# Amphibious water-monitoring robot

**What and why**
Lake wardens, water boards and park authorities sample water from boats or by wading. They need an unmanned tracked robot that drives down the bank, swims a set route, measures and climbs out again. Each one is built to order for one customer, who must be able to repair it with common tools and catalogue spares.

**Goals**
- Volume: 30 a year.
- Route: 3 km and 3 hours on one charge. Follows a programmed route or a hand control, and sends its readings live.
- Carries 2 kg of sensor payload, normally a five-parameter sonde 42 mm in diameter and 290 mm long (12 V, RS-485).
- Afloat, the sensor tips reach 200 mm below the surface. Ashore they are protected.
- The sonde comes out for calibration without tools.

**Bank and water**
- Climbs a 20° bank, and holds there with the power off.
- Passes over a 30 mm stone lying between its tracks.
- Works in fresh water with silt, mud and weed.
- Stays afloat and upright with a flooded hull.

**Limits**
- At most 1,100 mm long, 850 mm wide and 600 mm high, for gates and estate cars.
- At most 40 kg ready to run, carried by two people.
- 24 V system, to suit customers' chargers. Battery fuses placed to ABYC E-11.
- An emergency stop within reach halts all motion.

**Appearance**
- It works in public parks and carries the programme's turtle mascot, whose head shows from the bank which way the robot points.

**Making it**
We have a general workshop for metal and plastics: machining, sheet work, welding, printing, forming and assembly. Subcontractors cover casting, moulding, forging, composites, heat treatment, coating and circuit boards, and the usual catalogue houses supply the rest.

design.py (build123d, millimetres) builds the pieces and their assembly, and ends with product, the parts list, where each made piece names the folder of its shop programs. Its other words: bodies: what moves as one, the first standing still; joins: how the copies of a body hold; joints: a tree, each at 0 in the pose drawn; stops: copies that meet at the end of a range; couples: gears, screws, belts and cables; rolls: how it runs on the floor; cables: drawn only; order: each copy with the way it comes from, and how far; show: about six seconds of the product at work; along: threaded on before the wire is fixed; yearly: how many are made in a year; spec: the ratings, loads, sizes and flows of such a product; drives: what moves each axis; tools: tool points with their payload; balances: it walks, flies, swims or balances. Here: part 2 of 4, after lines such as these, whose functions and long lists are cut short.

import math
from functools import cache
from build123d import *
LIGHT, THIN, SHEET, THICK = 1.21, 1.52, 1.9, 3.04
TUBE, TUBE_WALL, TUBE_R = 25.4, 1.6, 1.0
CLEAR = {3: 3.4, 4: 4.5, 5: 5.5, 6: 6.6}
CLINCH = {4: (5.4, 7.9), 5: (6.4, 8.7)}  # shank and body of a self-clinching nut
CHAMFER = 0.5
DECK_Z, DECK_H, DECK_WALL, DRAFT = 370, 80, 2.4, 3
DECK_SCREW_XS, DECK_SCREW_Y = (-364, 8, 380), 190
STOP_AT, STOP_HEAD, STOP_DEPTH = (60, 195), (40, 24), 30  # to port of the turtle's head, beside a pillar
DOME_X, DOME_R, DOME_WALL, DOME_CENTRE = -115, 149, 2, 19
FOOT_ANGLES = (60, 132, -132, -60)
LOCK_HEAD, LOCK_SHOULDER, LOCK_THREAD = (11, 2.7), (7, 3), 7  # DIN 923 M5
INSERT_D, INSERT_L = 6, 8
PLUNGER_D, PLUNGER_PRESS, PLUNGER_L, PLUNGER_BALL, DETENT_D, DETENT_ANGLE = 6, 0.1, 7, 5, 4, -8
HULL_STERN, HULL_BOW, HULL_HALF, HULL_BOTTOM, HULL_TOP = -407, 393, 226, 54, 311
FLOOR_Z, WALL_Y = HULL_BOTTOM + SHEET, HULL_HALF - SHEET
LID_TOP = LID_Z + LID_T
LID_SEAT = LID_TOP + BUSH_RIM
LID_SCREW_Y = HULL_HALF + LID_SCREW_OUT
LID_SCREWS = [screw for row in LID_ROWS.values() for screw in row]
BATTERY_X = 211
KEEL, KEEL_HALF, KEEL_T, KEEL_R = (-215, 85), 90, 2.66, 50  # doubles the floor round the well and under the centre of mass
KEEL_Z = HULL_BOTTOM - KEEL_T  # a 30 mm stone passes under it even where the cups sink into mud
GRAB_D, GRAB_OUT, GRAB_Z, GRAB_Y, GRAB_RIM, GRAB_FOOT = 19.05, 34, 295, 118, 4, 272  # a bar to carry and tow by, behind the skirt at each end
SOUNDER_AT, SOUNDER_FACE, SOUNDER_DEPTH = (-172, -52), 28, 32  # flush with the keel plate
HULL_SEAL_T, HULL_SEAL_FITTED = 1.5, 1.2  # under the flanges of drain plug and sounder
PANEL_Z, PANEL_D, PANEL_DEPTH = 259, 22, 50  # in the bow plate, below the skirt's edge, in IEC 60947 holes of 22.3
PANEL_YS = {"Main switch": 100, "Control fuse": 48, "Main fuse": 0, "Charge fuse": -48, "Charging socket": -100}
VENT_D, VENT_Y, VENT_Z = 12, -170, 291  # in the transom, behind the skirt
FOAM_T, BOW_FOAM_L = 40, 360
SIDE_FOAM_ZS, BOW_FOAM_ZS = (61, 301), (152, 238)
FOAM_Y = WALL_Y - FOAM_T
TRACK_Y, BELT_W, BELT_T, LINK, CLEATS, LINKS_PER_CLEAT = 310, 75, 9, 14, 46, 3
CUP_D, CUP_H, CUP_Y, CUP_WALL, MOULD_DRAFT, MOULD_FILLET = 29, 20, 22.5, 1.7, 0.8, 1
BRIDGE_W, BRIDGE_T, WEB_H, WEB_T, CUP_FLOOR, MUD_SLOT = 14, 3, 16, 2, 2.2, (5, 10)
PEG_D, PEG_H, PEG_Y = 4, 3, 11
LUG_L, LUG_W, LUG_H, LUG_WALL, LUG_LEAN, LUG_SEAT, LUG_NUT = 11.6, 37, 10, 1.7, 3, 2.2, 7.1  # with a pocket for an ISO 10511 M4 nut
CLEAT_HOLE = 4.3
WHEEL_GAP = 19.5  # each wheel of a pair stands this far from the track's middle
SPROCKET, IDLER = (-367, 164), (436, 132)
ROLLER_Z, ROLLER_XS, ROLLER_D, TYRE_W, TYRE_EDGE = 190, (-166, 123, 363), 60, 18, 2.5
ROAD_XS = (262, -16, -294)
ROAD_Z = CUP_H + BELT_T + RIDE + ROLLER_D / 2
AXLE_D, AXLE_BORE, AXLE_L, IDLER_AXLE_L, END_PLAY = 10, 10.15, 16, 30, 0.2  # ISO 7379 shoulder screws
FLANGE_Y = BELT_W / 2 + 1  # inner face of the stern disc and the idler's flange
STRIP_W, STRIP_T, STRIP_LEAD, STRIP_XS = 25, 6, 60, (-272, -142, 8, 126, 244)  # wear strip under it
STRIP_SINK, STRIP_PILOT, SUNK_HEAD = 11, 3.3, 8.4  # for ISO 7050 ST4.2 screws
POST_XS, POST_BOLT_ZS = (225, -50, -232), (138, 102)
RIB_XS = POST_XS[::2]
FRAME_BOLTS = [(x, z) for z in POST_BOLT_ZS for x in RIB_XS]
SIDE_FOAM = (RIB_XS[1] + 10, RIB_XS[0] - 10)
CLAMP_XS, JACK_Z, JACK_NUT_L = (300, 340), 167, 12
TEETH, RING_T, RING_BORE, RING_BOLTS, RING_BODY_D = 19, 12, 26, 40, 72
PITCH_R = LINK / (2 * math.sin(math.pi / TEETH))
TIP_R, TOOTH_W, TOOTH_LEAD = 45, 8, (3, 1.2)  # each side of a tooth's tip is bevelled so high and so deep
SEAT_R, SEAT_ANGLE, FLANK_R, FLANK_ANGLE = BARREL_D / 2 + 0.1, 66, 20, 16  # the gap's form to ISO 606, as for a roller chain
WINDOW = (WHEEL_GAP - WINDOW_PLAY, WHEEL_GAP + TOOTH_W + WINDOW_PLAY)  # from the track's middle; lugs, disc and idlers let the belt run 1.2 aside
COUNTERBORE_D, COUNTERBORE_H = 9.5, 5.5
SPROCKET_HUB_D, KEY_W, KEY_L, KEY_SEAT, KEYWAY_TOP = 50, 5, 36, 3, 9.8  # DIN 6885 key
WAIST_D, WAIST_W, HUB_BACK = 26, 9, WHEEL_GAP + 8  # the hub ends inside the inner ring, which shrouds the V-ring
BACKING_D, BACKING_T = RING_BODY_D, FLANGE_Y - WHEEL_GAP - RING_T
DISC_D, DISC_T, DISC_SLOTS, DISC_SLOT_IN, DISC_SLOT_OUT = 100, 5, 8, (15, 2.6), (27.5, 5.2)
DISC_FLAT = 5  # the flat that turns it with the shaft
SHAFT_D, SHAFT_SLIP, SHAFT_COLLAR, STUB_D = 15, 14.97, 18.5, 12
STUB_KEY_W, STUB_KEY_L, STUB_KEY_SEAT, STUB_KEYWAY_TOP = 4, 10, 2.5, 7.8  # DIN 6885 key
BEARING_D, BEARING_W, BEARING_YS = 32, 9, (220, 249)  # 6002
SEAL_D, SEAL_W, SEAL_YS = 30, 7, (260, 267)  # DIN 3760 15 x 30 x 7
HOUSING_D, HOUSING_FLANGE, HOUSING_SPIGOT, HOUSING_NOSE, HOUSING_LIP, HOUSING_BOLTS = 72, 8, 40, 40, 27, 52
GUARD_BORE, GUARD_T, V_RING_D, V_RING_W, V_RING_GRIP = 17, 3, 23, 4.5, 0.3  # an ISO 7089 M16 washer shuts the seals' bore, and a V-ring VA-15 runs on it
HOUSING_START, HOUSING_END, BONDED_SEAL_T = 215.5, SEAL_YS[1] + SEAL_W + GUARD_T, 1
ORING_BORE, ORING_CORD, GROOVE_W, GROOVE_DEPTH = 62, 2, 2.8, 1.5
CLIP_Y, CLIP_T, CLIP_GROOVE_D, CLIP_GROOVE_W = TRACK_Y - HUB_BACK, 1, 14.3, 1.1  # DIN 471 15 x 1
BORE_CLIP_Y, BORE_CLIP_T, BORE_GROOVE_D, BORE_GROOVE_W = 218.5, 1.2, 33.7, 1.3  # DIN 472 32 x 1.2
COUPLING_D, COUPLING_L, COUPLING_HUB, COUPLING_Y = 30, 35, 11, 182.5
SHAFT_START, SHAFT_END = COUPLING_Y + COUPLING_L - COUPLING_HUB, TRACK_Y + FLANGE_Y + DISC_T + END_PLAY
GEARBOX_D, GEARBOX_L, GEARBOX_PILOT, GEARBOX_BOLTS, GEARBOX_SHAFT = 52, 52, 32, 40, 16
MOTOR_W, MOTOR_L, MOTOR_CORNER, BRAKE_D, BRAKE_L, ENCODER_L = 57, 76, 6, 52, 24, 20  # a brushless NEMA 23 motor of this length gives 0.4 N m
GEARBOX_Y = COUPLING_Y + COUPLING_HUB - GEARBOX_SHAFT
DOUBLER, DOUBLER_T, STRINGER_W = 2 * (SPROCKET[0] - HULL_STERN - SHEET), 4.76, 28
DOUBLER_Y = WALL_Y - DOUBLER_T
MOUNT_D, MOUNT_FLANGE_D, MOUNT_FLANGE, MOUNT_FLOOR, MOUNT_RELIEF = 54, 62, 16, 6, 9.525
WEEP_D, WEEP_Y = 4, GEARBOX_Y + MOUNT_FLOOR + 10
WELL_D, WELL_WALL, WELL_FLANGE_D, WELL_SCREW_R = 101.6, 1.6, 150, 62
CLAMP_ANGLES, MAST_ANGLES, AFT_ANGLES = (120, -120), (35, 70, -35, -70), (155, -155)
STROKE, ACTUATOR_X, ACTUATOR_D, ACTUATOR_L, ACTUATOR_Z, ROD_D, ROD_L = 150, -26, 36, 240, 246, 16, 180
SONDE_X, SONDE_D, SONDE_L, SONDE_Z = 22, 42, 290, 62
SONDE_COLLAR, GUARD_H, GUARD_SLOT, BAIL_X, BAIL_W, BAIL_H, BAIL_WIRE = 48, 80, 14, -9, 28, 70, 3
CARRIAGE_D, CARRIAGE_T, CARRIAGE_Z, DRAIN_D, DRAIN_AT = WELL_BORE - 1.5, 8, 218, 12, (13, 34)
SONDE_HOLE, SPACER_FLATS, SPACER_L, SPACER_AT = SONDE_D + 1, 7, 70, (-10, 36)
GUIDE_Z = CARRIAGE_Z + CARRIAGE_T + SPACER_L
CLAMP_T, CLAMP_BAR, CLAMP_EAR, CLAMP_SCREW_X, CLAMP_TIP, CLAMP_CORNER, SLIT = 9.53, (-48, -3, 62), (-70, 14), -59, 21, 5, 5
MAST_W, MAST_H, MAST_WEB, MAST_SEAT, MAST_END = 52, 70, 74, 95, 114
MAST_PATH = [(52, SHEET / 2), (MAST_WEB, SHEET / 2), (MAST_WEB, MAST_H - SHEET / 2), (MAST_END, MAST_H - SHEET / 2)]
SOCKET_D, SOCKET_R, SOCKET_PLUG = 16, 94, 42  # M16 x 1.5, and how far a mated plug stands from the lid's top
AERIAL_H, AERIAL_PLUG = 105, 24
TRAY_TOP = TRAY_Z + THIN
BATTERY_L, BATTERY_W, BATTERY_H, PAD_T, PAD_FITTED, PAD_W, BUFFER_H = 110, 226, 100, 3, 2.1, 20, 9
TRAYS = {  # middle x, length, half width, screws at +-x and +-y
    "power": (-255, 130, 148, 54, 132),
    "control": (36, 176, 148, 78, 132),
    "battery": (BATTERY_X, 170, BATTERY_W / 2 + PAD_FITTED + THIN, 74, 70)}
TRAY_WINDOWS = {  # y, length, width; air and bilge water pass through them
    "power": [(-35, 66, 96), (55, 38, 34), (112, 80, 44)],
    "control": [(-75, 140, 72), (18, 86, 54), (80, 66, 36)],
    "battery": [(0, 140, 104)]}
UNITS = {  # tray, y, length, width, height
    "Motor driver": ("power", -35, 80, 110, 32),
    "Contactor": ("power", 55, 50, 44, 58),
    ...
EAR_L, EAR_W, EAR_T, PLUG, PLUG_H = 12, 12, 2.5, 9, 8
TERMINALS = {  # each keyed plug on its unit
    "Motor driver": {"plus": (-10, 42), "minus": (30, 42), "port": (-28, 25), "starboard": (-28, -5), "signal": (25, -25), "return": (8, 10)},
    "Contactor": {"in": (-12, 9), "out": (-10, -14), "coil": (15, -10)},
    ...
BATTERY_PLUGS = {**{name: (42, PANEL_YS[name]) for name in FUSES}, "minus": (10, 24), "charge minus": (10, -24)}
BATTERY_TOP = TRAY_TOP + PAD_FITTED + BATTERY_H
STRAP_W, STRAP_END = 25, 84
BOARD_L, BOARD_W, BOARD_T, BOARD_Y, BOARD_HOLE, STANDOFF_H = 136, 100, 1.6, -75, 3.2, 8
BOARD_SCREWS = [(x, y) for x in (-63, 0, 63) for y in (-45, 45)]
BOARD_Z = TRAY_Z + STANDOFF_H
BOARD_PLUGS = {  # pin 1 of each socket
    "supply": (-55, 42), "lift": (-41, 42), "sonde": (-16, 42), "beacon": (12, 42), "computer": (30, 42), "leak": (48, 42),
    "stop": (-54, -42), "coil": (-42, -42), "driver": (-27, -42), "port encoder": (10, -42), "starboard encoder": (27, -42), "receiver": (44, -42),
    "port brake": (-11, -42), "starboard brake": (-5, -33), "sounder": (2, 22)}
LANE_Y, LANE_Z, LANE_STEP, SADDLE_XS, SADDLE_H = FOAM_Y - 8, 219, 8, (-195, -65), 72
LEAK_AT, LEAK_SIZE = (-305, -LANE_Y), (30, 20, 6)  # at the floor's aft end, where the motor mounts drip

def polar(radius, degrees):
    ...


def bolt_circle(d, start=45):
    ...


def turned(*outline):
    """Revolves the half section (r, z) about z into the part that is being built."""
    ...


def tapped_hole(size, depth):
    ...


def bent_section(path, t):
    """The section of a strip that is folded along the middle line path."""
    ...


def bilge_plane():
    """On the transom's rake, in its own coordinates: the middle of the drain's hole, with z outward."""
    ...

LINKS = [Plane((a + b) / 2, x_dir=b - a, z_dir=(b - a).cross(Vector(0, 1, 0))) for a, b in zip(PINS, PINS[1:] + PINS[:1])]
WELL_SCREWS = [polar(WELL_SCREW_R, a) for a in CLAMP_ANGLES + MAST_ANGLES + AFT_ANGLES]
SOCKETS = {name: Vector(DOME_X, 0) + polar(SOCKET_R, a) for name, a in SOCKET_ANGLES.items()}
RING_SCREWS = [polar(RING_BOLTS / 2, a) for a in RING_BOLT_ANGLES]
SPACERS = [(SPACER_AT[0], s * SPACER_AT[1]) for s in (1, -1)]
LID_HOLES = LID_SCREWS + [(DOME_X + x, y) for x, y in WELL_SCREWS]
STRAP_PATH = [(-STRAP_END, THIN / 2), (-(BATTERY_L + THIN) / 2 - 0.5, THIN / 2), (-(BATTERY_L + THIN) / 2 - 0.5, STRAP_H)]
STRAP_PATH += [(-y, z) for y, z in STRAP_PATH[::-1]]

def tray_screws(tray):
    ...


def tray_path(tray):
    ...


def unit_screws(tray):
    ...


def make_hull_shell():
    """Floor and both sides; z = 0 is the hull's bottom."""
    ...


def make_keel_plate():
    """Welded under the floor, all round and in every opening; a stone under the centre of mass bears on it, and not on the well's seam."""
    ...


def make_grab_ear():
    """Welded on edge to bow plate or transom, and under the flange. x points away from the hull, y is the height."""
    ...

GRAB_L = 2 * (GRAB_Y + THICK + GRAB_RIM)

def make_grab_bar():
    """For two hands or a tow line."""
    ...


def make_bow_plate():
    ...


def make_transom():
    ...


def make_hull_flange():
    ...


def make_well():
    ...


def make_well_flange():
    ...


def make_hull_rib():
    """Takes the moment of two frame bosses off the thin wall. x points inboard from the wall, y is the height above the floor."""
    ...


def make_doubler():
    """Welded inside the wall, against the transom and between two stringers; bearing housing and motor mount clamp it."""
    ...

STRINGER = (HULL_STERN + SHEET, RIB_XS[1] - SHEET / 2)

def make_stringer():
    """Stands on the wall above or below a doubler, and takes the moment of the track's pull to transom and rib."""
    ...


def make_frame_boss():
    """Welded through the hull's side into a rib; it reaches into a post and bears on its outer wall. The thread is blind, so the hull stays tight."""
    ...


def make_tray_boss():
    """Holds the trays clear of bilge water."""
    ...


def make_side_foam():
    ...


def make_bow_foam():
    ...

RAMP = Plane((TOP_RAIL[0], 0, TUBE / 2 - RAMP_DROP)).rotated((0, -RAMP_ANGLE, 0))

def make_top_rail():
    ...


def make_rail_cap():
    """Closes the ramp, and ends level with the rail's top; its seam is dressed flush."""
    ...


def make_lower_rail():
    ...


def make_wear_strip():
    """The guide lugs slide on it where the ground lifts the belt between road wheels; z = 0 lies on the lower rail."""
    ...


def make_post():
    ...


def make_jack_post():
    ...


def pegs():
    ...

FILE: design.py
def make_cup_bar():
    """Two cups that paddle in water and grip on land, tied by a channel; the teeth push mud out through their floors. z = 0 lies on the belt."""
    peg_roots = pegs()
    with BuildPart() as bar:
        with BuildSketch():
            with Locations((0, CUP_Y), (0, -CUP_Y)):
                Circle(CUP_D / 2)
        extrude(amount=CUP_H, taper=MOULD_DRAFT)
        with BuildSketch():
            Rectangle(BRIDGE_W - WEB_T, 2 * CUP_Y)
        extrude(amount=BRIDGE_T, taper=MOULD_DRAFT)
        with BuildSketch():
            with GridLocations(BRIDGE_W - WEB_T, 0, 2, 1):
                Rectangle(WEB_T, 2 * CUP_Y)
        extrude(amount=WEB_H, taper=MOULD_DRAFT)
        web_ends = [edge for edge in bar.edges() if BRIDGE_T < edge.bounding_box().size.Z < WEB_H + 0.1]
        bridge = bar.faces().filter_by(Plane.XY).filter_by_position(Axis.Z, BRIDGE_T - 0.1, BRIDGE_T + 0.1)
        fillet([*web_ends, *bridge.edges()], MOULD_FILLET)
        with BuildSketch(Plane.XY.offset(CUP_H)):
            with Locations((0, CUP_Y), (0, -CUP_Y)):
                Circle(CUP_D / 2 - CUP_WALL)
        extrude(amount=CUP_FLOOR - CUP_H, taper=MOULD_DRAFT, mode=Mode.SUBTRACT)
        fillet(bar.edges(Select.LAST).group_by(Axis.Z)[0], MOULD_FILLET)
        extrude(peg_roots, PEG_H, taper=LUG_LEAN)
        with BuildSketch():
            Circle(CLEAT_HOLE / 2)
            with GridLocations(0, sum(WINDOW), 1, 2):
                RectangleRounded(*MUD_SLOT, 2)
        extrude(amount=BRIDGE_T, mode=Mode.SUBTRACT)
    return bar.part


def make_guide_lug():
    """Runs between the paired wheels, and holds the lock nut of the cup bar's screw; z = 0 lies on the belt."""
    peg_roots = pegs()
    lean = LUG_H * math.tan(math.radians(LUG_LEAN))
    boss, end = LUG_NUT / math.sqrt(3) + LUG_WALL, LUG_W / 2 - lean - LUG_WALL
    with BuildPart() as lug:
        with BuildSketch():
            RectangleRounded(LUG_L, LUG_W, LUG_L / 3)
        extrude(amount=LUG_H, taper=LUG_LEAN)
        with BuildSketch(Plane.XY.offset(LUG_H)):
            with Locations((0, (boss + end) / 2), (0, -(boss + end) / 2)):
                RectangleRounded(LUG_L - 2 * (lean + LUG_WALL), end - boss, 1.5)
        extrude(amount=LUG_WALL - LUG_H, taper=MOULD_DRAFT, mode=Mode.SUBTRACT)
        fillet(lug.edges(Select.LAST).group_by(Axis.Z)[0], MOULD_FILLET)
        extrude(peg_roots, PEG_H, taper=LUG_LEAN)
        with BuildSketch(Plane.XY.offset(LUG_H)):
            RegularPolygon(LUG_NUT / 2 + (LUG_H - LUG_SEAT) * math.tan(math.radians(MOULD_DRAFT)), 6, major_radius=False, rotation=30)
        extrude(amount=LUG_SEAT - LUG_H, taper=MOULD_DRAFT, mode=Mode.SUBTRACT)
        Cylinder(CLEAT_HOLE / 2, 2 * LUG_H, mode=Mode.SUBTRACT)
    return lug.part


# ---------------------------------------------------------------- drive; along z, which is the distance from the centre line

def ring_blank():
    (high, deep), bore, body = TOOTH_LEAD, RING_BORE / 2, RING_BODY_D / 2
    with BuildPart() as blank:
        turned((bore, 0), (TIP_R - high, 0), (TIP_R, deep), (TIP_R, TOOTH_W - deep), (TIP_R - high, TOOTH_W), (body, TOOTH_W), (body, RING_T), (bore, RING_T))
    return blank.part


def tooth_gaps():
    """A seat for each barrel, and flanks that run on from it without a step: the barrel bears at 15 degrees to its link."""
    seat = Vector(PITCH_R, 0)
    centre = seat + polar(SEAT_R + FLANK_R, 180 - SEAT_ANGLE)
    flank = [centre + polar(FLANK_R, FLANK_ANGLE * t - SEAT_ANGLE) for t in (0, 0.5, 1)]
    other = [Vector(p.X, -p.Y) for p in flank]
    with BuildSketch() as gap:
        with BuildLine():
            ThreePointArc(*flank)
            ThreePointArc(flank[0], seat - (SEAT_R, 0), other[0])
            ThreePointArc(*other)
            Line(flank[-1], other[-1])
        make_face()
    with BuildSketch() as gaps:
        with PolarLocations(0, TEETH, 180 / TEETH):
            add(gap.sketch)
    return gaps.sketch


def make_sprocket_ring():
    """z = 0 lies on the hub; a tooth points along x."""
    blank, gaps = ring_blank(), tooth_gaps()
    with BuildPart() as ring:
        add(blank)
        extrude(gaps, TOOTH_W, dir=(0, 0, 1), mode=Mode.SUBTRACT)
        with Locations(*[(x, y, RING_T) for x, y in RING_SCREWS]):
            CounterBoreHole(CLEAR[5] / 2, COUNTERBORE_D / 2, COUNTERBORE_H)
    return ring.part


SPIGOT_D, RING_TAP = RING_BORE - 0.1, 11


def make_sprocket_hub():
    """z = 0 in the middle of the track."""
    bore, spigot, r, back = SHAFT_D / 2, SPIGOT_D / 2, SPROCKET_HUB_D / 2, -HUB_BACK
    hole = tapped_hole(5, RING_TAP)
    with BuildPart() as hub:
        turned((bore + CHAMFER, back), (spigot - CHAMFER, back), (spigot, back + CHAMFER), (spigot, -WHEEL_GAP), (r, -WHEEL_GAP),
               (r, -WAIST_W / 2), (WAIST_D / 2, -WAIST_W / 2), (WAIST_D / 2, WAIST_W / 2), (r, WAIST_W / 2), (r, WHEEL_GAP),
               (spigot, WHEEL_GAP), (spigot, FLANGE_Y - CHAMFER), (spigot - CHAMFER, FLANGE_Y), (bore, FLANGE_Y), (bore, back + CHAMFER))
        Box(KEYWAY_TOP, KEY_W, 4 * FLANGE_Y, align=(Align.MIN, Align.CENTER, Align.CENTER), mode=Mode.SUBTRACT)
        for face in (Plane.XY, Plane.XY.rotated((180, 0, 0))):
            with Locations(face.offset(WHEEL_GAP)):
                with Locations(*RING_SCREWS):
                    add(hole, mode=Mode.SUBTRACT)
    return hub.part


def make_disc_backing():
    """Fills the gap between outer ring and disc, so that a knock does not bend the disc's spokes."""
    with BuildPart() as backing:
        with BuildSketch():
            Circle(BACKING_D / 2)
            Circle(RING_BORE / 2 + 0.15, mode=Mode.SUBTRACT)
        extrude(amount=BACKING_T)
    return backing.part


def make_sprocket_disc():
    (near, small), (far, large) = DISC_SLOT_IN, DISC_SLOT_OUT
    flank = 90 + math.degrees(math.asin((large - small) / (far - near)))
    with BuildSketch() as slot:
        with BuildLine():
            outer = ThreePointArc(*[Vector(far, 0) + polar(large, a) for a in (-flank, 0, flank)])
            inner = ThreePointArc(*[Vector(near, 0) + polar(small, a) for a in (flank, 180, -flank)])
            Line(outer @ 1, inner @ 0)
            Line(inner @ 1, outer @ 0)
        make_face()
    with BuildSketch() as bore:
        Circle(STUB_D / 2 + 0.1)
        with Locations((DISC_FLAT + 0.1, 0)):
            Rectangle(STUB_D, STUB_D, align=(Align.MIN, Align.CENTER), mode=Mode.SUBTRACT)
    with BuildPart() as disc:
        with BuildSketch():
            Circle(DISC_D / 2)
            add(bore.sketch, mode=Mode.SUBTRACT)
            with PolarLocations(0, DISC_SLOTS):
                add(slot.sketch, mode=Mode.SUBTRACT)
        extrude(amount=DISC_T)
    return disc.part


SHAFT_TAP, SHAFT_SEAT_END = 14, BEARING_YS[1] + BEARING_W
SHAFT_STEPS = (SHAFT_START + COUPLING_HUB, TRACK_Y + FLANGE_Y - END_PLAY)  # behind the coupling, and behind the disc


def stub_keyseat(end):
    """The outline of a coupling's keyseat, which is open at the shaft's end."""
    with BuildSketch(Plane.YZ.offset(STUB_D / 2 - STUB_KEY_SEAT)) as seat:
        with Locations((0, end)):
            SlotCenterToCenter(2 * STUB_KEY_L, STUB_KEY_W, rotation=90)
    return seat.sketch


def make_drive_shaft():
    """Hardened where the seals run. The end screw's washer seats on the shaft, so disc, hub and circlip are held with end play and bear no preload."""
    stub, seat, slip, collar, groove = STUB_D / 2 - 0.01, SHAFT_D / 2, SHAFT_SLIP / 2, SHAFT_COLLAR / 2, CLIP_GROOVE_D / 2
    (step, neck), hole, keyseat = SHAFT_STEPS, tapped_hole(6, SHAFT_TAP), stub_keyseat(SHAFT_START)
    with BuildPart() as shaft:
        turned((0, SHAFT_START), (stub - CHAMFER, SHAFT_START), (stub, SHAFT_START + CHAMFER), (stub, step), (seat - CHAMFER, step), (seat, step + CHAMFER),
               (seat, BEARING_YS[0] + BEARING_W), (collar, BEARING_YS[0] + BEARING_W), (collar, BEARING_YS[1]), (seat, BEARING_YS[1]),
               (seat, SHAFT_SEAT_END), (slip, SHAFT_SEAT_END + 1), (slip, CLIP_Y - CLIP_GROOVE_W), (groove, CLIP_Y - CLIP_GROOVE_W), (groove, CLIP_Y),
               (slip, CLIP_Y), (slip, neck - 2), (slip - 0.7, neck), (stub, neck), (stub, SHAFT_END - CHAMFER), (stub - CHAMFER, SHAFT_END), (0, SHAFT_END))
        with BuildSketch(Plane.YZ.offset(seat - KEY_SEAT)):
            with Locations((0, TRACK_Y)):
                SlotOverall(KEY_L, KEY_W, rotation=90)
        extrude(amount=seat, mode=Mode.SUBTRACT)
        extrude(keyseat, seat, mode=Mode.SUBTRACT)
        with Locations((DISC_FLAT, 0, neck)):
            Box(STUB_D, STUB_D, STUB_D, align=(Align.MIN, Align.CENTER, Align.MIN), mode=Mode.SUBTRACT)
        with Locations((0, 0, SHAFT_END)):
            add(hole, mode=Mode.SUBTRACT)
    return shaft.part


GROOVE_R, HOUSING_BACK = (ORING_BORE + ORING_CORD) / 2, HULL_HALF + HOUSING_FLANGE


def make_bearing_housing():
    """Its screws come from outside, on bonded seals, through wall and doubler into the motor mount; the O-ring lies outside them."""
    seat, seal, lip, spigot, nose = BEARING_D / 2, SEAL_D / 2, HOUSING_LIP / 2, HOUSING_SPIGOT / 2 - 0.02, HOUSING_NOSE / 2
    start, back = HOUSING_START, HOUSING_BACK
    with BuildPart() as housing:
        turned((seat + CHAMFER, start), (spigot - CHAMFER, start), (spigot, start + CHAMFER), (spigot, HULL_HALF), (HOUSING_D / 2, HULL_HALF),
               (HOUSING_D / 2, back - 1), (HOUSING_D / 2 - 1, back), (nose, back), (nose, HOUSING_END - 1), (nose - 1, HOUSING_END),
               (seal + CHAMFER, HOUSING_END), (seal, HOUSING_END - 1), (seal, SEAL_YS[0]), (lip, SEAL_YS[0]), (lip, SHAFT_SEAT_END),
               (seat, SHAFT_SEAT_END), (seat, start + CHAMFER))
        with BuildSketch(Plane.XY.offset(BORE_CLIP_Y)):
            Circle(BORE_GROOVE_D / 2)
        extrude(amount=BORE_GROOVE_W, mode=Mode.SUBTRACT)
        with BuildSketch(Plane.XY.offset(HULL_HALF)):
            Circle(GROOVE_R + GROOVE_W / 2)
            Circle(GROOVE_R - GROOVE_W / 2, mode=Mode.SUBTRACT)
        extrude(amount=GROOVE_DEPTH, mode=Mode.SUBTRACT)
        with Locations(*bolt_circle(HOUSING_BOLTS)):
            Hole(CLEAR[5] / 2, HOUSING_END)
    return housing.part


MOUNT_TAP, MOUNT_SEAT, GEARBOX_SCREWS = 11.5, GEARBOX_Y + MOUNT_FLOOR, bolt_circle(GEARBOX_BOLTS, 0)


def make_motor_mount():
    """A bell round the coupling, centred on the gearbox's pilot and the housing's spigot. The gearbox is screwed to it on the bench, through its mouth.
    What passes the seals drips from its weep hole into the bilge."""
    pilot, bore, r, flange, hole = GEARBOX_PILOT / 2, HOUSING_SPIGOT / 2 + 0.02, MOUNT_D / 2, MOUNT_FLANGE_D / 2, tapped_hole(5, MOUNT_TAP)
    with BuildPart() as mount:
        turned((pilot + CHAMFER, GEARBOX_Y), (r - CHAMFER, GEARBOX_Y), (r, GEARBOX_Y + CHAMFER), (r, DOUBLER_Y - MOUNT_FLANGE), (flange, DOUBLER_Y - MOUNT_FLANGE),
               (flange, DOUBLER_Y - CHAMFER), (flange - CHAMFER, DOUBLER_Y), (bore + CHAMFER, DOUBLER_Y), (bore, DOUBLER_Y - CHAMFER),
               (bore, MOUNT_SEAT), (pilot, MOUNT_SEAT), (pilot, GEARBOX_Y + CHAMFER))
        with Locations((0, 0, DOUBLER_Y)):
            with Locations(*GEARBOX_SCREWS):
                CounterBoreHole(CLEAR[5] / 2, MOUNT_RELIEF / 2, DOUBLER_Y - MOUNT_SEAT, DOUBLER_Y - GEARBOX_Y)
            with Locations(*bolt_circle(HOUSING_BOLTS)):
                add(hole, mode=Mode.SUBTRACT)
        with BuildSketch(Plane.XZ):
            with Locations((0, WEEP_Y)):
                Circle(WEEP_D / 2)
        extrude(amount=r, mode=Mode.SUBTRACT)
    return mount.part


# ---------------------------------------------------------------- probe lift; about the well's axis

def lift_clamp_outline():
    (back, front, half), (ear_end, ear) = CLAMP_BAR, CLAMP_EAR
    corners = [(front, half / 3), (ACTUATOR_X + CLAMP_TIP / 3, half), (ACTUATOR_X - 2 * CLAMP_TIP / 3, half), (back, ear), (ear_end, ear)]
    with BuildSketch() as outline:
        Polygon(*corners, *[(x, -y) for x, y in corners[::-1]], align=None)
        fillet(outline.vertices(), CLAMP_CORNER)
    return outline.sketch


def make_lift_clamp():
    outline, (ear_end, ear) = lift_clamp_outline(), CLAMP_EAR
    with BuildPart() as clamp:
        with BuildSketch():
            add(outline)
            with Locations((ACTUATOR_X, 0)):
                Circle(ACTUATOR_D / 2, mode=Mode.SUBTRACT)
                Rectangle(-ear_end, SLIT, align=(Align.MAX, Align.CENTER), mode=Mode.SUBTRACT)
            with Locations(*WELL_SCREWS[:2]):
                Circle(CLEAR[5] / 2, mode=Mode.SUBTRACT)
        extrude(amount=CLAMP_T)
        for d, way in ((CLEAR[4], 1), (4, -1)):
            with BuildSketch(Plane.XZ):
                with Locations((CLAMP_SCREW_X, CLAMP_T / 2)):
                    Circle(d / 2)
            extrude(amount=(ear + 1) * way, mode=Mode.SUBTRACT)
    return clamp.part


def carriage_disc(actuator_hole):
    with BuildPart() as disc:
        with BuildSketch():
            Circle(CARRIAGE_D / 2)
            with Locations((SONDE_X, 0)):
                Circle(SONDE_HOLE / 2, mode=Mode.SUBTRACT)
            with Locations((ACTUATOR_X, 0)):
                Circle(actuator_hole / 2, mode=Mode.SUBTRACT)
            with Locations(*SPACERS):
                Circle(CLEAR[4] / 2, mode=Mode.SUBTRACT)
            with Locations(DRAIN_AT, (DRAIN_AT[0], -DRAIN_AT[1])):
                Circle(DRAIN_D / 2, mode=Mode.SUBTRACT)
        extrude(amount=CARRIAGE_T)
    return disc.part


def make_carriage():
    """It slides in the well."""
    return carriage_disc(CLEAR[6])


def make_sonde_guide():
    """The sonde hangs on it by its collar alone: it rides up where it meets the bed, and is lifted out by its bail."""
    return carriage_disc(ACTUATOR_D + 2)


MAST_AT = (MAST_ANGLES[0] + MAST_ANGLES[1]) / 2


def make_mast():
    """Carries the antenna or the beacon under the dome; y points away from the well."""
    section = bent_section(MAST_PATH, SHEET)
    with BuildPart() as mast:
        extrude(section, MAST_W / 2, both=True)
        with Locations(*[polar(WELL_SCREW_R, 90 + a - MAST_AT) for a in MAST_ANGLES[:2]]):
            Cylinder(CLEAR[5] / 2, 4 * SHEET, mode=Mode.SUBTRACT)
        with Locations((0, MAST_SEAT, MAST_H)):
            Cylinder(VENT_D / 2 + 0.15, 4 * SHEET, mode=Mode.SUBTRACT)
    return mast.part


# ---------------------------------------------------------------- trays and board

def tray(name, standoffs=()):
    section = bent_section(tray_path(name), THIN)
    with BuildPart() as part:
        extrude(section, TRAYS[name][1] / 2, both=True)
        for places, d in ((tray_screws(name), CLEAR[5]), (unit_screws(name), CLINCH[4][0]), (standoffs, 4.2)):
            for place in places:
                with Locations(place):
                    Cylinder(d / 2, 4 * THIN, mode=Mode.SUBTRACT)
        with BuildSketch():
            for y, length, width in TRAY_WINDOWS[name]:
                with Locations((0, y)):
                    RectangleRounded(length, width, 6)
        extrude(amount=THIN, mode=Mode.SUBTRACT)
    return part.part


def make_power_tray():
    return tray("power")


def make_control_tray():
    return tray("control", [(x, BOARD_Y + y) for x, y in BOARD_SCREWS])


def make_battery_tray():
    return tray("battery")


def make_battery_strap():
    section = bent_section(STRAP_PATH, THIN)
    with BuildPart() as strap:
        extrude(section, STRAP_W / 2, both=True)
        with Locations((0, TRAYS["battery"][3]), (0, -TRAYS["battery"][3])):
            Cylinder(CLEAR[5] / 2, 4 * THIN, mode=Mode.SUBTRACT)
    return strap.part


def make_battery_pad():
    """One under each strap."""
    with BuildPart() as pad:
        with BuildSketch():
            RectangleRounded(BATTERY_L - 4, PAD_W, 2)
        extrude(amount=PAD_T)
    return pad.part


def make_battery_buffer():
    """Between each end of the battery and the tray's lip."""
    with BuildPart() as buffer:
        with BuildSketch():
            RectangleRounded(BATTERY_L - 4, BUFFER_H, 2)
        extrude(amount=PAD_T)
    return buffer.part


def make_control_board():
    with BuildPart() as board:
        with BuildSketch():
            Rectangle(BOARD_L, BOARD_W)
            with Locations(*BOARD_SCREWS):
                Circle(BOARD_HOLE / 2, mode=Mode.SUBTRACT)
        extrude(amount=BOARD_T)
    return board.part


# ---------------------------------------------------------------- bought parts

UP = (Align.CENTER, Align.CENTER, Align.MIN)
DOWN = (Align.CENTER, Align.CENTER, Align.MAX)
HEADS = {  # diameter, height, key
    "ISO4762": {4: (7, 4, 3), 5: (8.5, 5, 4), 6: (10, 6, 5)},
    "ISO7380": {3: (5.7, 1.65, 2), 4: (7.6, 2.2, 2.5), 5: (9.5, 2.75, 3), 6: (10.5, 3.3, 4)}}


def hex_socket(key, top, depth):
    with BuildSketch(Plane.XY.offset(top), mode=Mode.PRIVATE) as socket:
        RegularPolygon(key / 2, 6, major_radius=False)
    extrude(Pos(0, 0, top) * socket.sketch_local, -depth, mode=Mode.SUBTRACT)


@cache
def make_screw(standard, d, length):
    head, height, key = HEADS[standard][d]
    tip, point = 0.38 * d, 0.12 * d
    crown = {"ISO4762": [(head / 2, 0.9 * height), (0.45 * head, height)],
             "ISO7380": [(head / 2, 0.15 * height), (0.42 * head, 0.55 * height), (0.23 * head, height)]}[standard]
    with BuildPart() as screw:
        turned((0, -length), (tip, -length), (d / 2, point - length), (d / 2, 0), (head / 2, 0), *crown, (0, height))
        hex_socket(key, height, 0.55 * height)
    return screw.part


def make_hexagon_bolt(d, length, across, height):
    with BuildPart() as bolt:
        turned((0, -length), (0.4 * d, -length), (d / 2, 0.1 * d - length), (d / 2, 0), (0, 0))
        with BuildSketch():
            RegularPolygon(across / 2, 6, major_radius=False)
        extrude(amount=height)
    return bolt.part


def make_strip_screw(d, length):
    r = SUNK_HEAD / 2
    with BuildPart() as screw:
        turned((0, -length), (0.1 * d, -length), (d / 2, 0.8 * d - length), (d / 2, d / 2 - r), (r, 0), (0, 0))
        hex_socket(2.8, 0, 0.45 * d)
    return screw.part


def make_set_screw(d, length):
    with BuildPart() as screw:
        turned((0, -length), (0.38 * d, -length), (d / 2, 0.12 * d - length), (d / 2, 0), (0, 0))
        hex_socket(d / 2, 0, d / 2)
    return screw.part


def make_shoulder_screw(length):
    """ISO 7379, 10 mm shoulder, M8; z = 0 is the shoulder that seats."""
    with BuildPart() as screw:
        turned((0, -13), (3.4, -13), (4, -12.4), (4, 0), (AXLE_D / 2, 0), (AXLE_D / 2, length), (8, length), (8, length + 6), (7, length + 7), (0, length + 7))
        hex_socket(5, length + 7, 4)
    return screw.part


def make_lock_screw():
    """DIN 923 shoulder screw, M5; z = 0 is the shoulder that seats."""
    (head, height), (shoulder, length) = LOCK_HEAD, LOCK_SHOULDER
    with BuildPart() as screw:
        turned((0, -LOCK_THREAD), (2, -LOCK_THREAD), (2.5, 0.5 - LOCK_THREAD), (2.5, 0), (shoulder / 2, 0), (shoulder / 2, length),
               (head / 2, length), (head / 2, length + height), (0, length + height))
        with Locations((0, 0, length + height)):
            Box(head, 1.2, height, mode=Mode.SUBTRACT)
    return screw.part


def make_insert():
    with BuildPart() as insert:
        turned((5 / 2, -INSERT_L), (INSERT_D / 2, -INSERT_L), (INSERT_D / 2, 0), (5 / 2, 0))
    return insert.part


def make_plunger():
    """Its sprung ball is drawn as it sits in the detent; z = 0 is its mouth."""
    with BuildPart() as plunger:
        Cylinder((PLUNGER_D + PLUNGER_PRESS) / 2, PLUNGER_L, align=UP)
        with Locations((0, 0, math.sqrt(PLUNGER_BALL ** 2 - DETENT_D ** 2) / 2)):
            Sphere(PLUNGER_BALL / 2)
    return plunger.part


THUMB_L = 10


def make_thumb_screw():
    with BuildPart() as screw:
        turned((0, -THUMB_L), (1.9, -THUMB_L), (2.5, 0.6 - THUMB_L), (2.5, 0), (5, 0), (5, 6), (10, 7), (10, 12), (0, 12))
        with Locations((0, 0, 12)):
            with PolarLocations(11.5, 6):
                Cylinder(3, 12, mode=Mode.SUBTRACT)
    return screw.part


def make_nut(d, across, height, collar=0):
    with BuildPart() as nut:
        with BuildSketch():
            RegularPolygon(across / 2, 6, major_radius=False)
        extrude(amount=height)
        if collar:
            Cylinder(0.46 * across, height + collar, align=UP)
        Hole(d / 2)
    return nut.part


@cache
def make_ring(bore, outside, height):
    with BuildPart() as ring:
        Cylinder(outside / 2, height, align=UP)
        Hole(bore / 2)
    return ring.part

@cache
def make_clinch_nut(d):
    shank, body = CLINCH[d]
    with BuildPart() as nut:
        turned((d / 2, -0.9), (shank / 2, -0.9), (shank / 2, 0), (body / 2, 0), (body / 2, 2), (d / 2, 2))
    return nut.part


BLIND_NUT_L, BLIND_NUT_THREAD = 10.3, 7


def make_blind_nut():
    """Self-clinching, M5, with a closed end. Its knurl and undercut lock it in the flange, and are drawn plain"""
    shank, body = CLINCH[5]
    with BuildPart() as nut:
        turned((5 / 2, -0.9), (shank / 2, -0.9), (shank / 2, 0), (body / 2, 0), (body / 2, 2), (shank / 2, 2), (shank / 2, BLIND_NUT_L),
               (0, BLIND_NUT_L), (0, BLIND_NUT_THREAD + 1), (5 / 2, BLIND_NUT_THREAD))
    return nut.part


def make_stud(d, length):
    with BuildPart() as stud:
        turned((0, 0), (d / 2, 0), (d / 2, length - 0.12 * d), (0.38 * d, length), (0, length))
    return stud.part


def make_coupling_key():
    with BuildPart() as key:
        Box(STUB_KEY_W, STUB_KEY_W, STUB_KEY_L, align=(Align.MIN, Align.CENTER, Align.MAX))
    return key.part


def make_key():
    with BuildPart() as key:
        with BuildSketch(Plane.YZ):
            SlotOverall(KEY_L, KEY_W, rotation=90)
        extrude(amount=KEY_W)
    return key.part


def make_circlip():
    with BuildPart() as clip:
        with BuildSketch():
            with Locations((-0.4, 0)):
                Circle(9)
            with Locations((9, 2.4), (9, -2.4)):
                Circle(1.9)
                Circle(0.85, mode=Mode.SUBTRACT)
            Circle(CLIP_GROOVE_D / 2, mode=Mode.SUBTRACT)
            Rectangle(SHAFT_D, 1.2, align=(Align.MIN, Align.CENTER), mode=Mode.SUBTRACT)
        extrude(amount=CLIP_T)
    return clip.part


def make_bearing_clip():
    with BuildPart() as clip:
        with BuildSketch():
            Circle(BORE_GROOVE_D / 2)
            with Locations((0.7, 0)):
                Circle(14.3, mode=Mode.SUBTRACT)
            with PolarLocations(13.4, 2, -22, 88):
                Circle(2.5)
                Circle(1.25, mode=Mode.SUBTRACT)
            Rectangle(BEARING_D, 6, align=(Align.MIN, Align.CENTER), mode=Mode.SUBTRACT)
        extrude(amount=BORE_CLIP_T)
    return clip.part


def make_lip_seal():
    r, lip = SEAL_D / 2, SHAFT_SLIP / 2 - 0.2
    with BuildPart() as seal:
        turned((lip + 1, 0), (r, 0), (r, SEAL_W), (r - 2, SEAL_W), (r - 2, 2), (lip + 2.5, 2), (lip + 2.5, SEAL_W - 1), (lip + 1, SEAL_W - 1), (lip, SEAL_W - 2.5))
    return seal.part


def make_v_ring():
    """z = 0 is the face that its lip runs on."""
    bore, r = SHAFT_SLIP / 2 - V_RING_GRIP, V_RING_D / 2
    with BuildPart() as ring:
        turned((bore, 1.5), (r - 1, 0), (r, 0), (bore + 1.5, 2), (r - 0.5, 2), (r - 1, V_RING_W), (bore, V_RING_W))
    return ring.part


def make_o_ring():
    with BuildPart() as ring:
        Torus(GROOVE_R, ORING_CORD / 2)
    return ring.part


def make_coupling_hub():
    """Jaw coupling, size 14, with a keyway and a set screw over the key; z = 0 is its back."""
    jaw = COUPLING_L - 2 * COUPLING_HUB - 1
    with BuildPart() as hub:
        Cylinder(COUPLING_D / 2, COUPLING_HUB + jaw, align=UP)
        with Locations((0, 0, COUPLING_HUB)):
            Cylinder(9, jaw, align=UP, mode=Mode.SUBTRACT)
        with BuildSketch(Plane.XY.offset(COUPLING_HUB)):
            with PolarLocations(0, 2, 45):
                Polygon((0, 0), *[polar(COUPLING_D, a) for a in (30, 90, 150)], align=None)
        extrude(amount=jaw, mode=Mode.SUBTRACT)
        Hole(STUB_D / 2)
        Box(STUB_KEYWAY_TOP, STUB_KEY_W, COUPLING_HUB, align=(Align.MIN, Align.CENTER, Align.MIN), mode=Mode.SUBTRACT)
        with BuildSketch(Plane.YZ):
            with Locations((0, COUPLING_HUB / 2)):
                Circle(4 / 2)
        extrude(amount=COUPLING_D, mode=Mode.SUBTRACT)
    return hub.part


def make_spider():
    with BuildPart() as spider:
        with BuildSketch():
            Circle(9)
            with PolarLocations(0, 4):
                Polygon((0, 0), polar(COUPLING_D / 2, -15), polar(COUPLING_D / 2, 15), align=None)
            Circle(5, mode=Mode.SUBTRACT)
        extrude(amount=COUPLING_L - 2 * COUPLING_HUB - 1)
    return spider.part


MOTOR_PLUGS = {"power": (10, -108), "brake": (17, -140), "encoder": (3, -162)}  # x, z


def make_gearmotor():
    """z = 0 is the gearbox's face; then the motor, its spring-applied brake, and the encoder under the end cap."""
    brake = -GEARBOX_L - MOTOR_L
    cap, end = brake - BRAKE_L, brake - BRAKE_L - ENCODER_L
    with BuildPart() as motor:
        turned((0, end), (BRAKE_D / 2 - 3, end), (BRAKE_D / 2 - 1, end + 2), (BRAKE_D / 2 - 1, cap), (BRAKE_D / 2, cap), (BRAKE_D / 2, brake),
               (GEARBOX_D / 2 - 2, brake), (GEARBOX_D / 2 - 2, -GEARBOX_L), (GEARBOX_D / 2, -GEARBOX_L), (GEARBOX_D / 2, 0),
               (GEARBOX_PILOT / 2 - 0.02, 0), (GEARBOX_PILOT / 2 - 0.02, 3), (STUB_D / 2 + 0.03, 3), (STUB_D / 2 + 0.03, -16),
               (12, -16), (12, -22.2), (0, -22.2))
        with BuildSketch(Plane.XY.offset(brake)) as frame:
            Rectangle(MOTOR_W, MOTOR_W)
            chamfer(frame.vertices(), MOTOR_CORNER)
        extrude(amount=MOTOR_L)
        with Locations(*GEARBOX_SCREWS):
            Hole(5 / 2, 10)
        with Locations(*[(x, PLUG_H, z) for x, z in MOTOR_PLUGS.values()]):
            Box(PLUG, MOTOR_W / 2, PLUG, align=(Align.CENTER, Align.MIN, Align.CENTER))
    return motor.part


def make_gearmotor_shaft():
    keyseat = stub_keyseat(GEARBOX_SHAFT)
    with BuildPart() as shaft:
        turned((0, -22.1), (11.9, -22.1), (11.9, -16.1), (STUB_D / 2 - 0.01, -16.1), (STUB_D / 2 - 0.01, GEARBOX_SHAFT), (0, GEARBOX_SHAFT))
        extrude(keyseat, STUB_D, mode=Mode.SUBTRACT)
    return shaft.part


def make_actuator():
    """Tubular linear actuator; z = 0 is the nose, where the rod comes out."""
    room = CARRIAGE_Z + CARRIAGE_T + ROD_L - ACTUATOR_Z
    with BuildPart() as case:
        turned((ROD_D / 2 + 0.05, 0), (ACTUATOR_D / 2 - 3, 0), (ACTUATOR_D / 2, 3), (ACTUATOR_D / 2, ACTUATOR_L - 2), (ACTUATOR_D / 2 - 2, ACTUATOR_L),
               (0, ACTUATOR_L), (0, room), (ROD_D / 2 + 2, room), (ROD_D / 2 + 2, room - STROKE - 4), (ROD_D / 2 + 0.05, room - STROKE - 4))
        with Locations((-ACTUATOR_D / 2, 0, ACTUATOR_L - 30)):
            Box(PLUG_H, PLUG, PLUG)
    return case.part


def make_actuator_rod():
    with BuildPart() as rod:
        turned((3, 0), (ROD_D / 2, 0), (ROD_D / 2, ROD_L - 4), (ROD_D / 2 + 1.9, ROD_L - 4), (ROD_D / 2 + 1.9, ROD_L), (0, ROD_L), (0, 18), (3, 18))
    return rod.part


SONDE_SEAT = GUIDE_Z + CARRIAGE_T - SONDE_Z


def make_sonde():
    """Its electrodes stand inside a guard that is slotted up to its roof, so no air is trapped. It hangs by its collar."""
    r, collar, bow = SONDE_D / 2, SONDE_COLLAR / 2, SONDE_L + BAIL_H - BAIL_W / 2
    with BuildPart() as sonde:
        turned((0, 0), (r - 2, 0), (r, 2), (r, SONDE_SEAT), (collar, SONDE_SEAT),
               (collar, SONDE_SEAT + 6), (r, SONDE_SEAT + 9), (r, SONDE_L - 8), (r - 8, SONDE_L), (7, SONDE_L), (7, SONDE_L + 20), (0, SONDE_L + 20),
               (0, GUARD_H), (r - 2, GUARD_H), (r - 2, 4), (0, 4))
        for plane in (Plane.XZ, Plane.YZ):
            with BuildSketch(plane):
                with Locations((0, GUARD_H)):
                    RectangleRounded(GUARD_SLOT, GUARD_H - 8, 4, align=(Align.CENTER, Align.MAX))
            extrude(amount=r, both=True, mode=Mode.SUBTRACT)
        with Locations((0, 0, GUARD_H)):
            with PolarLocations(11, 5):
                Cylinder(5, GUARD_H - 20, align=DOWN)
        with BuildLine(Plane.YZ.offset(BAIL_X)) as bail:
            Line((-BAIL_W / 2, SONDE_L - 10), (-BAIL_W / 2, bow))
            ThreePointArc((-BAIL_W / 2, bow), (0, SONDE_L + BAIL_H), (BAIL_W / 2, bow))
            Line((BAIL_W / 2, bow), (BAIL_W / 2, SONDE_L - 10))
        with BuildSketch(Plane.XY.offset(SONDE_L - 10)):
            with Locations((BAIL_X, -BAIL_W / 2)):
                Circle(BAIL_WIRE / 2)
        sweep(path=bail.line)
    return sonde.part


def make_unit(name):
    """A cased electric unit with two ears and its plugs."""
    _, _, length, width, height = UNITS[name]
    with BuildPart() as unit:
        with BuildSketch():
            RectangleRounded(length, width, 3)
        extrude(amount=height)
        with BuildSketch():
            RectangleRounded(length + 2 * EAR_L, EAR_W, 3)
            with GridLocations(length + EAR_L, 0, 2, 1):
                Circle(CLEAR[4] / 2, mode=Mode.SUBTRACT)
        extrude(amount=EAR_T)
        if name in ("Motor driver", "Computer"):  # cooling fins
            with Locations((0, 0, height)):
                with GridLocations(0, 7, 1, width // 7 - 1):
                    Box(length, 3.5, 10, mode=Mode.SUBTRACT)
        with Locations(*TERMINALS[name].values()):
            Box(PLUG, PLUG, height + PLUG_H, align=UP)
    return unit.part


def make_battery():
    with BuildPart() as battery:
        Box(BATTERY_L, BATTERY_W, BATTERY_H, align=UP)
        fillet(battery.edges().filter_by(Axis.Y), 4)
        with Locations(*BATTERY_PLUGS.values()):
            Box(2 * PLUG, PLUG, BATTERY_H + PLUG_H, align=UP)
    return battery.part


def make_panel_part(knob, height, thread=PANEL_D, depth=PANEL_DEPTH):
    """A sealed part for a round panel hole; z = 0 is the panel's outside."""
    r = thread / 2
    with BuildPart() as part:
        turned((0, -depth), (r - 1, -depth), (r - 1, -11), (r, -10), (r, 0), (r + 3, 0), (r + 3, 3), (knob / 2 - 2, 3), (knob / 2, 5),
               (knob / 2, height - 2), (knob / 2 - 3, height), (0, height))
    return part.part


def make_bar_plug():
    """z = 0 lies on the tube's end; its ribs are drawn as one shank"""
    r, shank = GRAB_D / 2, GRAB_D / 2 - TUBE_WALL + 0.3
    with BuildPart() as plug:
        turned((shank - 2, -10), (shank - 1, -10), (shank, -9), (shank, 0), (r, 0), (r, 1.5), (r - 1.5, 3), (0, 3), (0, 0), (shank - 2, 0))
    return plug.part


def make_sounder():
    """z = 0 lies on its seal."""
    r, face = PANEL_D / 2, KEEL_T - HULL_SEAL_FITTED
    with BuildPart() as sounder:
        turned((0, -SOUNDER_DEPTH), (r - 1, -SOUNDER_DEPTH), (r - 1, -11), (r, -10), (r, 0), (SOUNDER_FACE / 2, 0), (SOUNDER_FACE / 2, face), (0, face))
    return sounder.part


def make_puck(d, height):
    """Antenna or beacon, on a hollow M12 stud."""
    with BuildPart() as puck:
        Cylinder(d / 2, height, align=UP)
        fillet(puck.edges().sort_by(Axis.Z)[-1], min(d, height) / 2.5)
        Cylinder(VENT_D / 2, 10, align=DOWN)
    return puck.part


def make_lid_socket():
    """A sealed feed-through, drawn with a keyed plug screwed on at each end; z = 0 is the lid's top."""
    r, plug = SOCKET_D / 2, SOCKET_D / 2 - 1
    with BuildPart() as socket:
        turned((0, -SOCKET_PLUG), (plug - 2, -SOCKET_PLUG), (plug, 8 - SOCKET_PLUG), (plug, -13), (plug - 1, -13), (plug - 1, -10), (r, -10), (r, 0), (r + 2.5, 0), (r + 2.5, 1),
               (plug - 1, 1), (plug - 1, 8), (plug, 8), (plug, SOCKET_PLUG - 8), (plug - 2, SOCKET_PLUG), (0, SOCKET_PLUG))
        with BuildSketch(Plane.XY.offset(1)):
            RegularPolygon(19 / 2, 6, major_radius=False)
        extrude(amount=4)
    return socket.part


def make_aerial():
    """The receiver's whip, on a sealed stud with a coaxial plug under it; z = 0 is the lid's top."""
    r = SOCKET_D / 2
    with BuildPart() as aerial:
        turned((0, -AERIAL_PLUG), (4, -AERIAL_PLUG), (4, -10), (r, -10), (r, 0), (r + 5, 0), (r + 5, 8), (5, 16), (4, AERIAL_H - 2), (2, AERIAL_H), (0, AERIAL_H))
    return aerial.part


def make_leak_sensor():
    with BuildPart() as sensor:
        Box(*LEAK_SIZE, align=UP)
    return sensor.part


def make_saddle():
    """Self-adhesive cable saddle; y = 0 lies on the wall."""
    with BuildPart() as saddle:
        with BuildSketch(Plane.YZ):
            Rectangle(2, SADDLE_H + 24, align=(Align.MIN, Align.CENTER))
            Rectangle(16, SADDLE_H + 4, align=(Align.MIN, Align.CENTER))
            with Locations((8, 0)):
                Rectangle(12, SADDLE_H, mode=Mode.SUBTRACT)
        extrude(amount=6, both=True)
    return saddle.part


# ---------------------------------------------------------------- places

X, Y, Z = Vector(1, 0, 0), Vector(0, 1, 0), Vector(0, 0, 1)
SIDES = {"port": 1, "starboard": -1}
PAIR = (1, -1)  # outer and inner wheel
FLIP = Rot(180, 0, 0)
WASHER_T = 1.6


def facing(origin, z_dir, x_dir=None):
    return Location(Plane(origin, x_dir=x_dir, z_dir=z_dir))


def lift_z(z):
    return Pos(0, 0, z)


def outboard(at, y=0):
    """One place on each side: z points outboard, y up."""
    return [facing((at[0], s * y, at[1]), Y * s, X * -s) for s in SIDES.values()]


def paired(axles):
    """Both wheels on each axle, on each side; z points away from the middle of the track."""
    return [facing((x, s * TRACK_Y, z), Y * (s * k), X) for s in SIDES.values() for x, z in axles for k in PAIR]


def on_plug(unit, name):
    on, y, _, _, height = UNITS[unit]
    return Vector(TRAYS[on][0], y, TRAY_TOP + height + PLUG_H) + TERMINALS[unit][name]


def on_board(name):
    return Vector(TRAYS["control"][0], BOARD_Y, BOARD_Z + BOARD_T) + BOARD_PLUGS[name]


def on_battery(name):
    return Vector(TRAYS["battery"][0], 0, BATTERY_TOP + PLUG_H) + BATTERY_PLUGS[name]


def on_motor(s, name):
    x, z = MOTOR_PLUGS[name]
    return Vector(SPROCKET[0] - s * x, s * (GEARBOX_Y + z), SPROCKET[1] + MOTOR_W / 2 + PLUG_H)


ROLLERS, ROAD_WHEELS = [(x, ROLLER_Z) for x in ROLLER_XS], [(x, ROAD_Z) for x in ROAD_XS]
WHEEL_PLACES = paired(ROLLERS) + paired(ROAD_WHEELS)
TRACKS = [Pos(0, s * TRACK_Y, 0) for s in SIDES.values()]
CLEAT_PLACES = [track * Location(link) for track in TRACKS for link in LINKS[::LINKS_PER_CLEAT]]
IN_MESH = LINKS[-6].origin - Vector(SPROCKET[0], 0, SPROCKET[1])
KEYED = IN_MESH.normalized().rotate(Axis.Y, -(TEETH // 2) * 360 / TEETH)  # the tooth over the key points to the bow
SHAFTS = [facing((SPROCKET[0], 0, SPROCKET[1]), Y * s, KEYED) for s in SIDES.values()]
HOUSINGS = outboard(SPROCKET)
RING_PLACES = [shaft * lift_z(TRACK_Y) * turn * lift_z(WHEEL_GAP) for shaft in SHAFTS for turn in (Location(), FLIP)]
COUPLING_PLACES = [shaft * end for shaft in SHAFTS for end in (lift_z(COUPLING_Y + COUPLING_L) * FLIP, lift_z(COUPLING_Y))]
BOLT_PLACES = [place for places in zip(*[outboard(at) for at in FRAME_BOLTS]) for place in places]
POST_PLACES = [[facing((x, s * TRACK_Y, 0), X * -s, Z) for s in SIDES.values()] for x in POST_XS]
CLAMP_BOLTS = [track * Pos(x, 0, 0) for track in TRACKS for x in CLAMP_XS]
TRAY_BOSSES = [Pos(TRAYS[name][0] + x, y, 0) for name in TRAYS for x, y in tray_screws(name)]
UNIT_PLACES = {name: Pos(TRAYS[on][0], y, TRAY_TOP) for name, (on, y, *_) in UNITS.items()}
UNIT_SCREWS = [Pos(TRAYS[name][0] + x, y, 0) for name in TRAYS for x, y in unit_screws(name)]
BOARD_POSTS = [Pos(TRAYS["control"][0] + x, BOARD_Y + y, 0) for x, y in BOARD_SCREWS]
BEAMS = [Pos(x, 0, LID_SEAT) * Rot(0, 0, 90) for x in DECK_SCREW_XS]
PILLARS = [beam * Pos(s * DECK_SCREW_Y, 0, 0) for beam in BEAMS for s in SIDES.values()]
UNDER_BEAM = [abs(y) == LID_SCREW_Y and round(x) in DECK_SCREW_XS for x, y in LID_SCREWS]
RIBS = [facing((x + s * SHEET / 2, s * WALL_Y, FLOOR_Z), X * -s, Y * -s) for s in SIDES.values() for x in RIB_XS]
STRAPS = [Pos(TRAYS["battery"][0], s * TRAYS["battery"][4], TRAY_TOP) for s in SIDES.values()]
MASTS = [Pos(DOME_X, 0, LID_SEAT) * Rot(0, 0, s * MAST_AT - 90) for s in SIDES.values()]
MAST_SEATS = [mast * Pos(0, MAST_SEAT, MAST_H) for mast in MASTS]
PANEL = {name: facing((HULL_BOW, y, PANEL_Z), X, Y) for name, y in PANEL_YS.items()}
VENT, STOP = facing((HULL_STERN, VENT_Y, VENT_Z), -X, Y), Pos(*STOP_AT, DECK_Z)
SOCKET_PLACES = [Pos(point + Z * LID_TOP) for point in SOCKETS.values()]
STRINGERS = [Pos(sum(STRINGER) / 2, s * (WALL_Y - STRINGER_W / 2), SPROCKET[1] + z) for s in SIDES.values() for z in (-DOUBLER / 2 - SHEET, DOUBLER / 2)]
STRIP_SCREWS = [track * Pos(x, 0, ROAD_Z) for track in TRACKS for x in STRIP_XS]
STRIP_HEAD = -TUBE / 2 - STRIP_T + (STRIP_SINK - SUNK_HEAD) / 2  # sunk below the sliding face
TRANSOM = facing((HULL_STERN, 0, 0), X, Y)
BILGE, SOUNDER = TRANSOM * Location(bilge_plane()), Pos(*SOUNDER_AT, HULL_BOTTOM) * FLIP
HULL_ENDS = [facing((HULL_STERN, 0, 0), Y, -X), facing((HULL_BOW, 0, 0), -Y, X)]  # x points away from the hull, y up
HATCH = Pos(BATTERY_X, 0, 0)
TURTLE = Pos(DOME_X, 0, DECK_Z)
FOOT_PLACES = [TURTLE * Rot(0, 0, a) for a in FOOT_ANGLES]
CARRIAGE = Pos(DOME_X, 0, CARRIAGE_Z)

if __name__ == "__main__":
    def at(part, places):
        return [place * part for place in places]

    def each(places, *offsets):
        return [place * offset for place in places for offset in offsets]

    def spots(points, z=0):
        return [Pos(x, y, z) for x, y in points]

    def along_walls(ends, heights):
        return [Pos(sum(ends) / 2, s * (FOAM_Y + FOAM_T / 2), sum(heights) / 2) for s in SIDES.values()]

    assembly = Compound(children=[
        lift_z(HULL_BOTTOM) * make_hull_shell(),  # Hull shell-1
        TRANSOM * make_transom(),  # Transom-1
        facing((HULL_BOW, 0, 0), -X, -Y) * make_bow_plate(),  # Bow plate-1
        lift_z(HULL_TOP) * make_hull_flange(),  # Hull flange-1
        lift_z(KEEL_Z) * make_keel_plate(),  # Keel plate-1
        *at(make_grab_ear(), each(HULL_ENDS, lift_z(GRAB_Y), lift_z(-GRAB_Y - THICK))),  # Grab ear
        *at(make_grab_bar(), each(HULL_ENDS, Pos(GRAB_OUT, GRAB_Z))),  # Grab bar
        *at(make_bar_plug(), each(each(HULL_ENDS, Pos(GRAB_OUT, GRAB_Z)), lift_z(GRAB_L / 2), FLIP * lift_z(GRAB_L / 2))),  # Bar plug
        Pos(DOME_X, 0, KEEL_Z) * make_well(),  # Well-1
        Pos(DOME_X, 0, HULL_TOP) * make_well_flange(),  # Well flange-1
        *at(make_frame_boss(), each(BOLT_PLACES, lift_z(HULL_HALF))),  # Frame boss
        *at(make_tray_boss(), each(TRAY_BOSSES, lift_z(FLOOR_Z))),  # Tray boss
        *at(make_hull_rib(), RIBS),  # Hull rib
        *at(make_doubler(), each(HOUSINGS, lift_z(DOUBLER_Y))),  # Doubler
        *at(make_stringer(), STRINGERS),  # Stringer
        *at(make_clinch_nut(5), each(spots(LID_SCREWS, HULL_TOP), FLIP)),  # Flange nut
        *at(make_blind_nut(), each(spots(LID_HOLES[len(LID_SCREWS):], HULL_TOP), FLIP)),  # Well nut
        *at(make_side_foam(), along_walls(SIDE_FOAM, SIDE_FOAM_ZS)),  # Side foam
        Pos(HULL_BOW - SHEET - FOAM_T / 2, 0, sum(BOW_FOAM_ZS) / 2) * Rot(0, 0, 90) * make_bow_foam(),  # Bow foam-1

        *at(make_bearing_housing(), HOUSINGS),  # Bearing housing
        *at(make_o_ring(), each(HOUSINGS, lift_z(HULL_HALF + GROOVE_DEPTH / 2))),  # Housing O-ring
        *at(make_ring(21, BEARING_D, BEARING_W), each(HOUSINGS, *map(lift_z, BEARING_YS))),  # Bearing outer ring
        *at(make_ring(SHAFT_D, 20.4, BEARING_W), each(SHAFTS, *map(lift_z, BEARING_YS))),  # Bearing inner ring
        *at(make_bearing_clip(), each(HOUSINGS, lift_z(BORE_CLIP_Y))),  # Bearing clip
        *at(make_lip_seal(), each(HOUSINGS, *map(lift_z, SEAL_YS))),  # Lip seal
        *at(make_ring(GUARD_BORE, SEAL_D, GUARD_T), each(HOUSINGS, lift_z(HOUSING_END - GUARD_T))),  # Seal guard
        *at(make_v_ring(), each(SHAFTS, lift_z(HOUSING_END))),  # V-ring
        *at(make_drive_shaft(), SHAFTS),  # Drive shaft
        *at(make_motor_mount(), HOUSINGS),  # Motor mount
        *at(make_ring(5.7, 9, BONDED_SEAL_T), each(HOUSINGS, *spots(bolt_circle(HOUSING_BOLTS), HOUSING_BACK))),  # Bonded seal
        *at(make_screw("ISO4762", 5, 25), each(HOUSINGS, *spots(bolt_circle(HOUSING_BOLTS), HOUSING_BACK + BONDED_SEAL_T))),  # Housing screw
        *at(make_gearmotor(), each(HOUSINGS, lift_z(GEARBOX_Y))),  # Gearmotor
        *at(make_gearmotor_shaft(), each(SHAFTS, lift_z(GEARBOX_Y))),  # Gearmotor shaft
        *at(make_screw("ISO4762", 5, 14), each(HOUSINGS, *spots(GEARBOX_SCREWS, MOUNT_SEAT))),  # Gearbox screw
        *at(make_coupling_hub(), COUPLING_PLACES),  # Coupling hub
        *at(make_spider(), each(SHAFTS, lift_z(COUPLING_Y + COUPLING_HUB + 0.5))),  # Coupling spider
        *at(make_coupling_key(), each(COUPLING_PLACES, Pos(STUB_D / 2 - STUB_KEY_SEAT, 0, COUPLING_HUB))),  # Coupling key
        *at(make_set_screw(4, 6), each(COUPLING_PLACES, facing((STUB_D / 2 - STUB_KEY_SEAT + STUB_KEY_W + 6, 0, COUPLING_HUB / 2), X))),  # Coupling screw
        *at(make_circlip(), each(SHAFTS, lift_z(CLIP_Y - CLIP_T))),  # Circlip
        *at(make_key(), each(SHAFTS, Pos(SHAFT_D / 2 - KEY_SEAT, 0, TRACK_Y))),  # Key
        *at(make_sprocket_hub(), each(SHAFTS, lift_z(TRACK_Y))),  # Sprocket hub
        *at(make_sprocket_ring(), RING_PLACES),  # Sprocket ring
        *at(make_screw("ISO4762", 5, 16), each(RING_PLACES, *spots(RING_SCREWS, RING_T - COUNTERBORE_H))),  # Ring screw
        *at(make_disc_backing(), each(SHAFTS, lift_z(TRACK_Y + WHEEL_GAP + RING_T))),  # Disc backing
        *at(make_sprocket_disc(), each(SHAFTS, lift_z(TRACK_Y + FLANGE_Y))),  # Sprocket disc
        *at(make_ring(6.4, 18, WASHER_T), each(SHAFTS, lift_z(SHAFT_END))),  # Disc washer
        *at(make_screw("ISO7380", 6, 12), each(SHAFTS, lift_z(SHAFT_END + WASHER_T))),  # Disc screw

        *at(make_top_rail(), each(TRACKS, lift_z(ROLLER_Z))),  # Top rail
        *at(make_rail_cap(), each(TRACKS, lift_z(ROLLER_Z) * Location(RAMP))),  # Rail cap
        *at(make_lower_rail(), each(TRACKS, lift_z(ROAD_Z))),  # Lower rail
        *at(make_wear_strip(), each(TRACKS, lift_z(ROAD_Z - TUBE / 2))),  # Wear strip
        *at(make_strip_screw(4.2, 13), each(STRIP_SCREWS, lift_z(STRIP_HEAD) * FLIP)),  # Strip screw
        *at(make_jack_post(), POST_PLACES[0]),  # Jack post
        *at(make_post(), POST_PLACES[1] + POST_PLACES[2]),  # Post
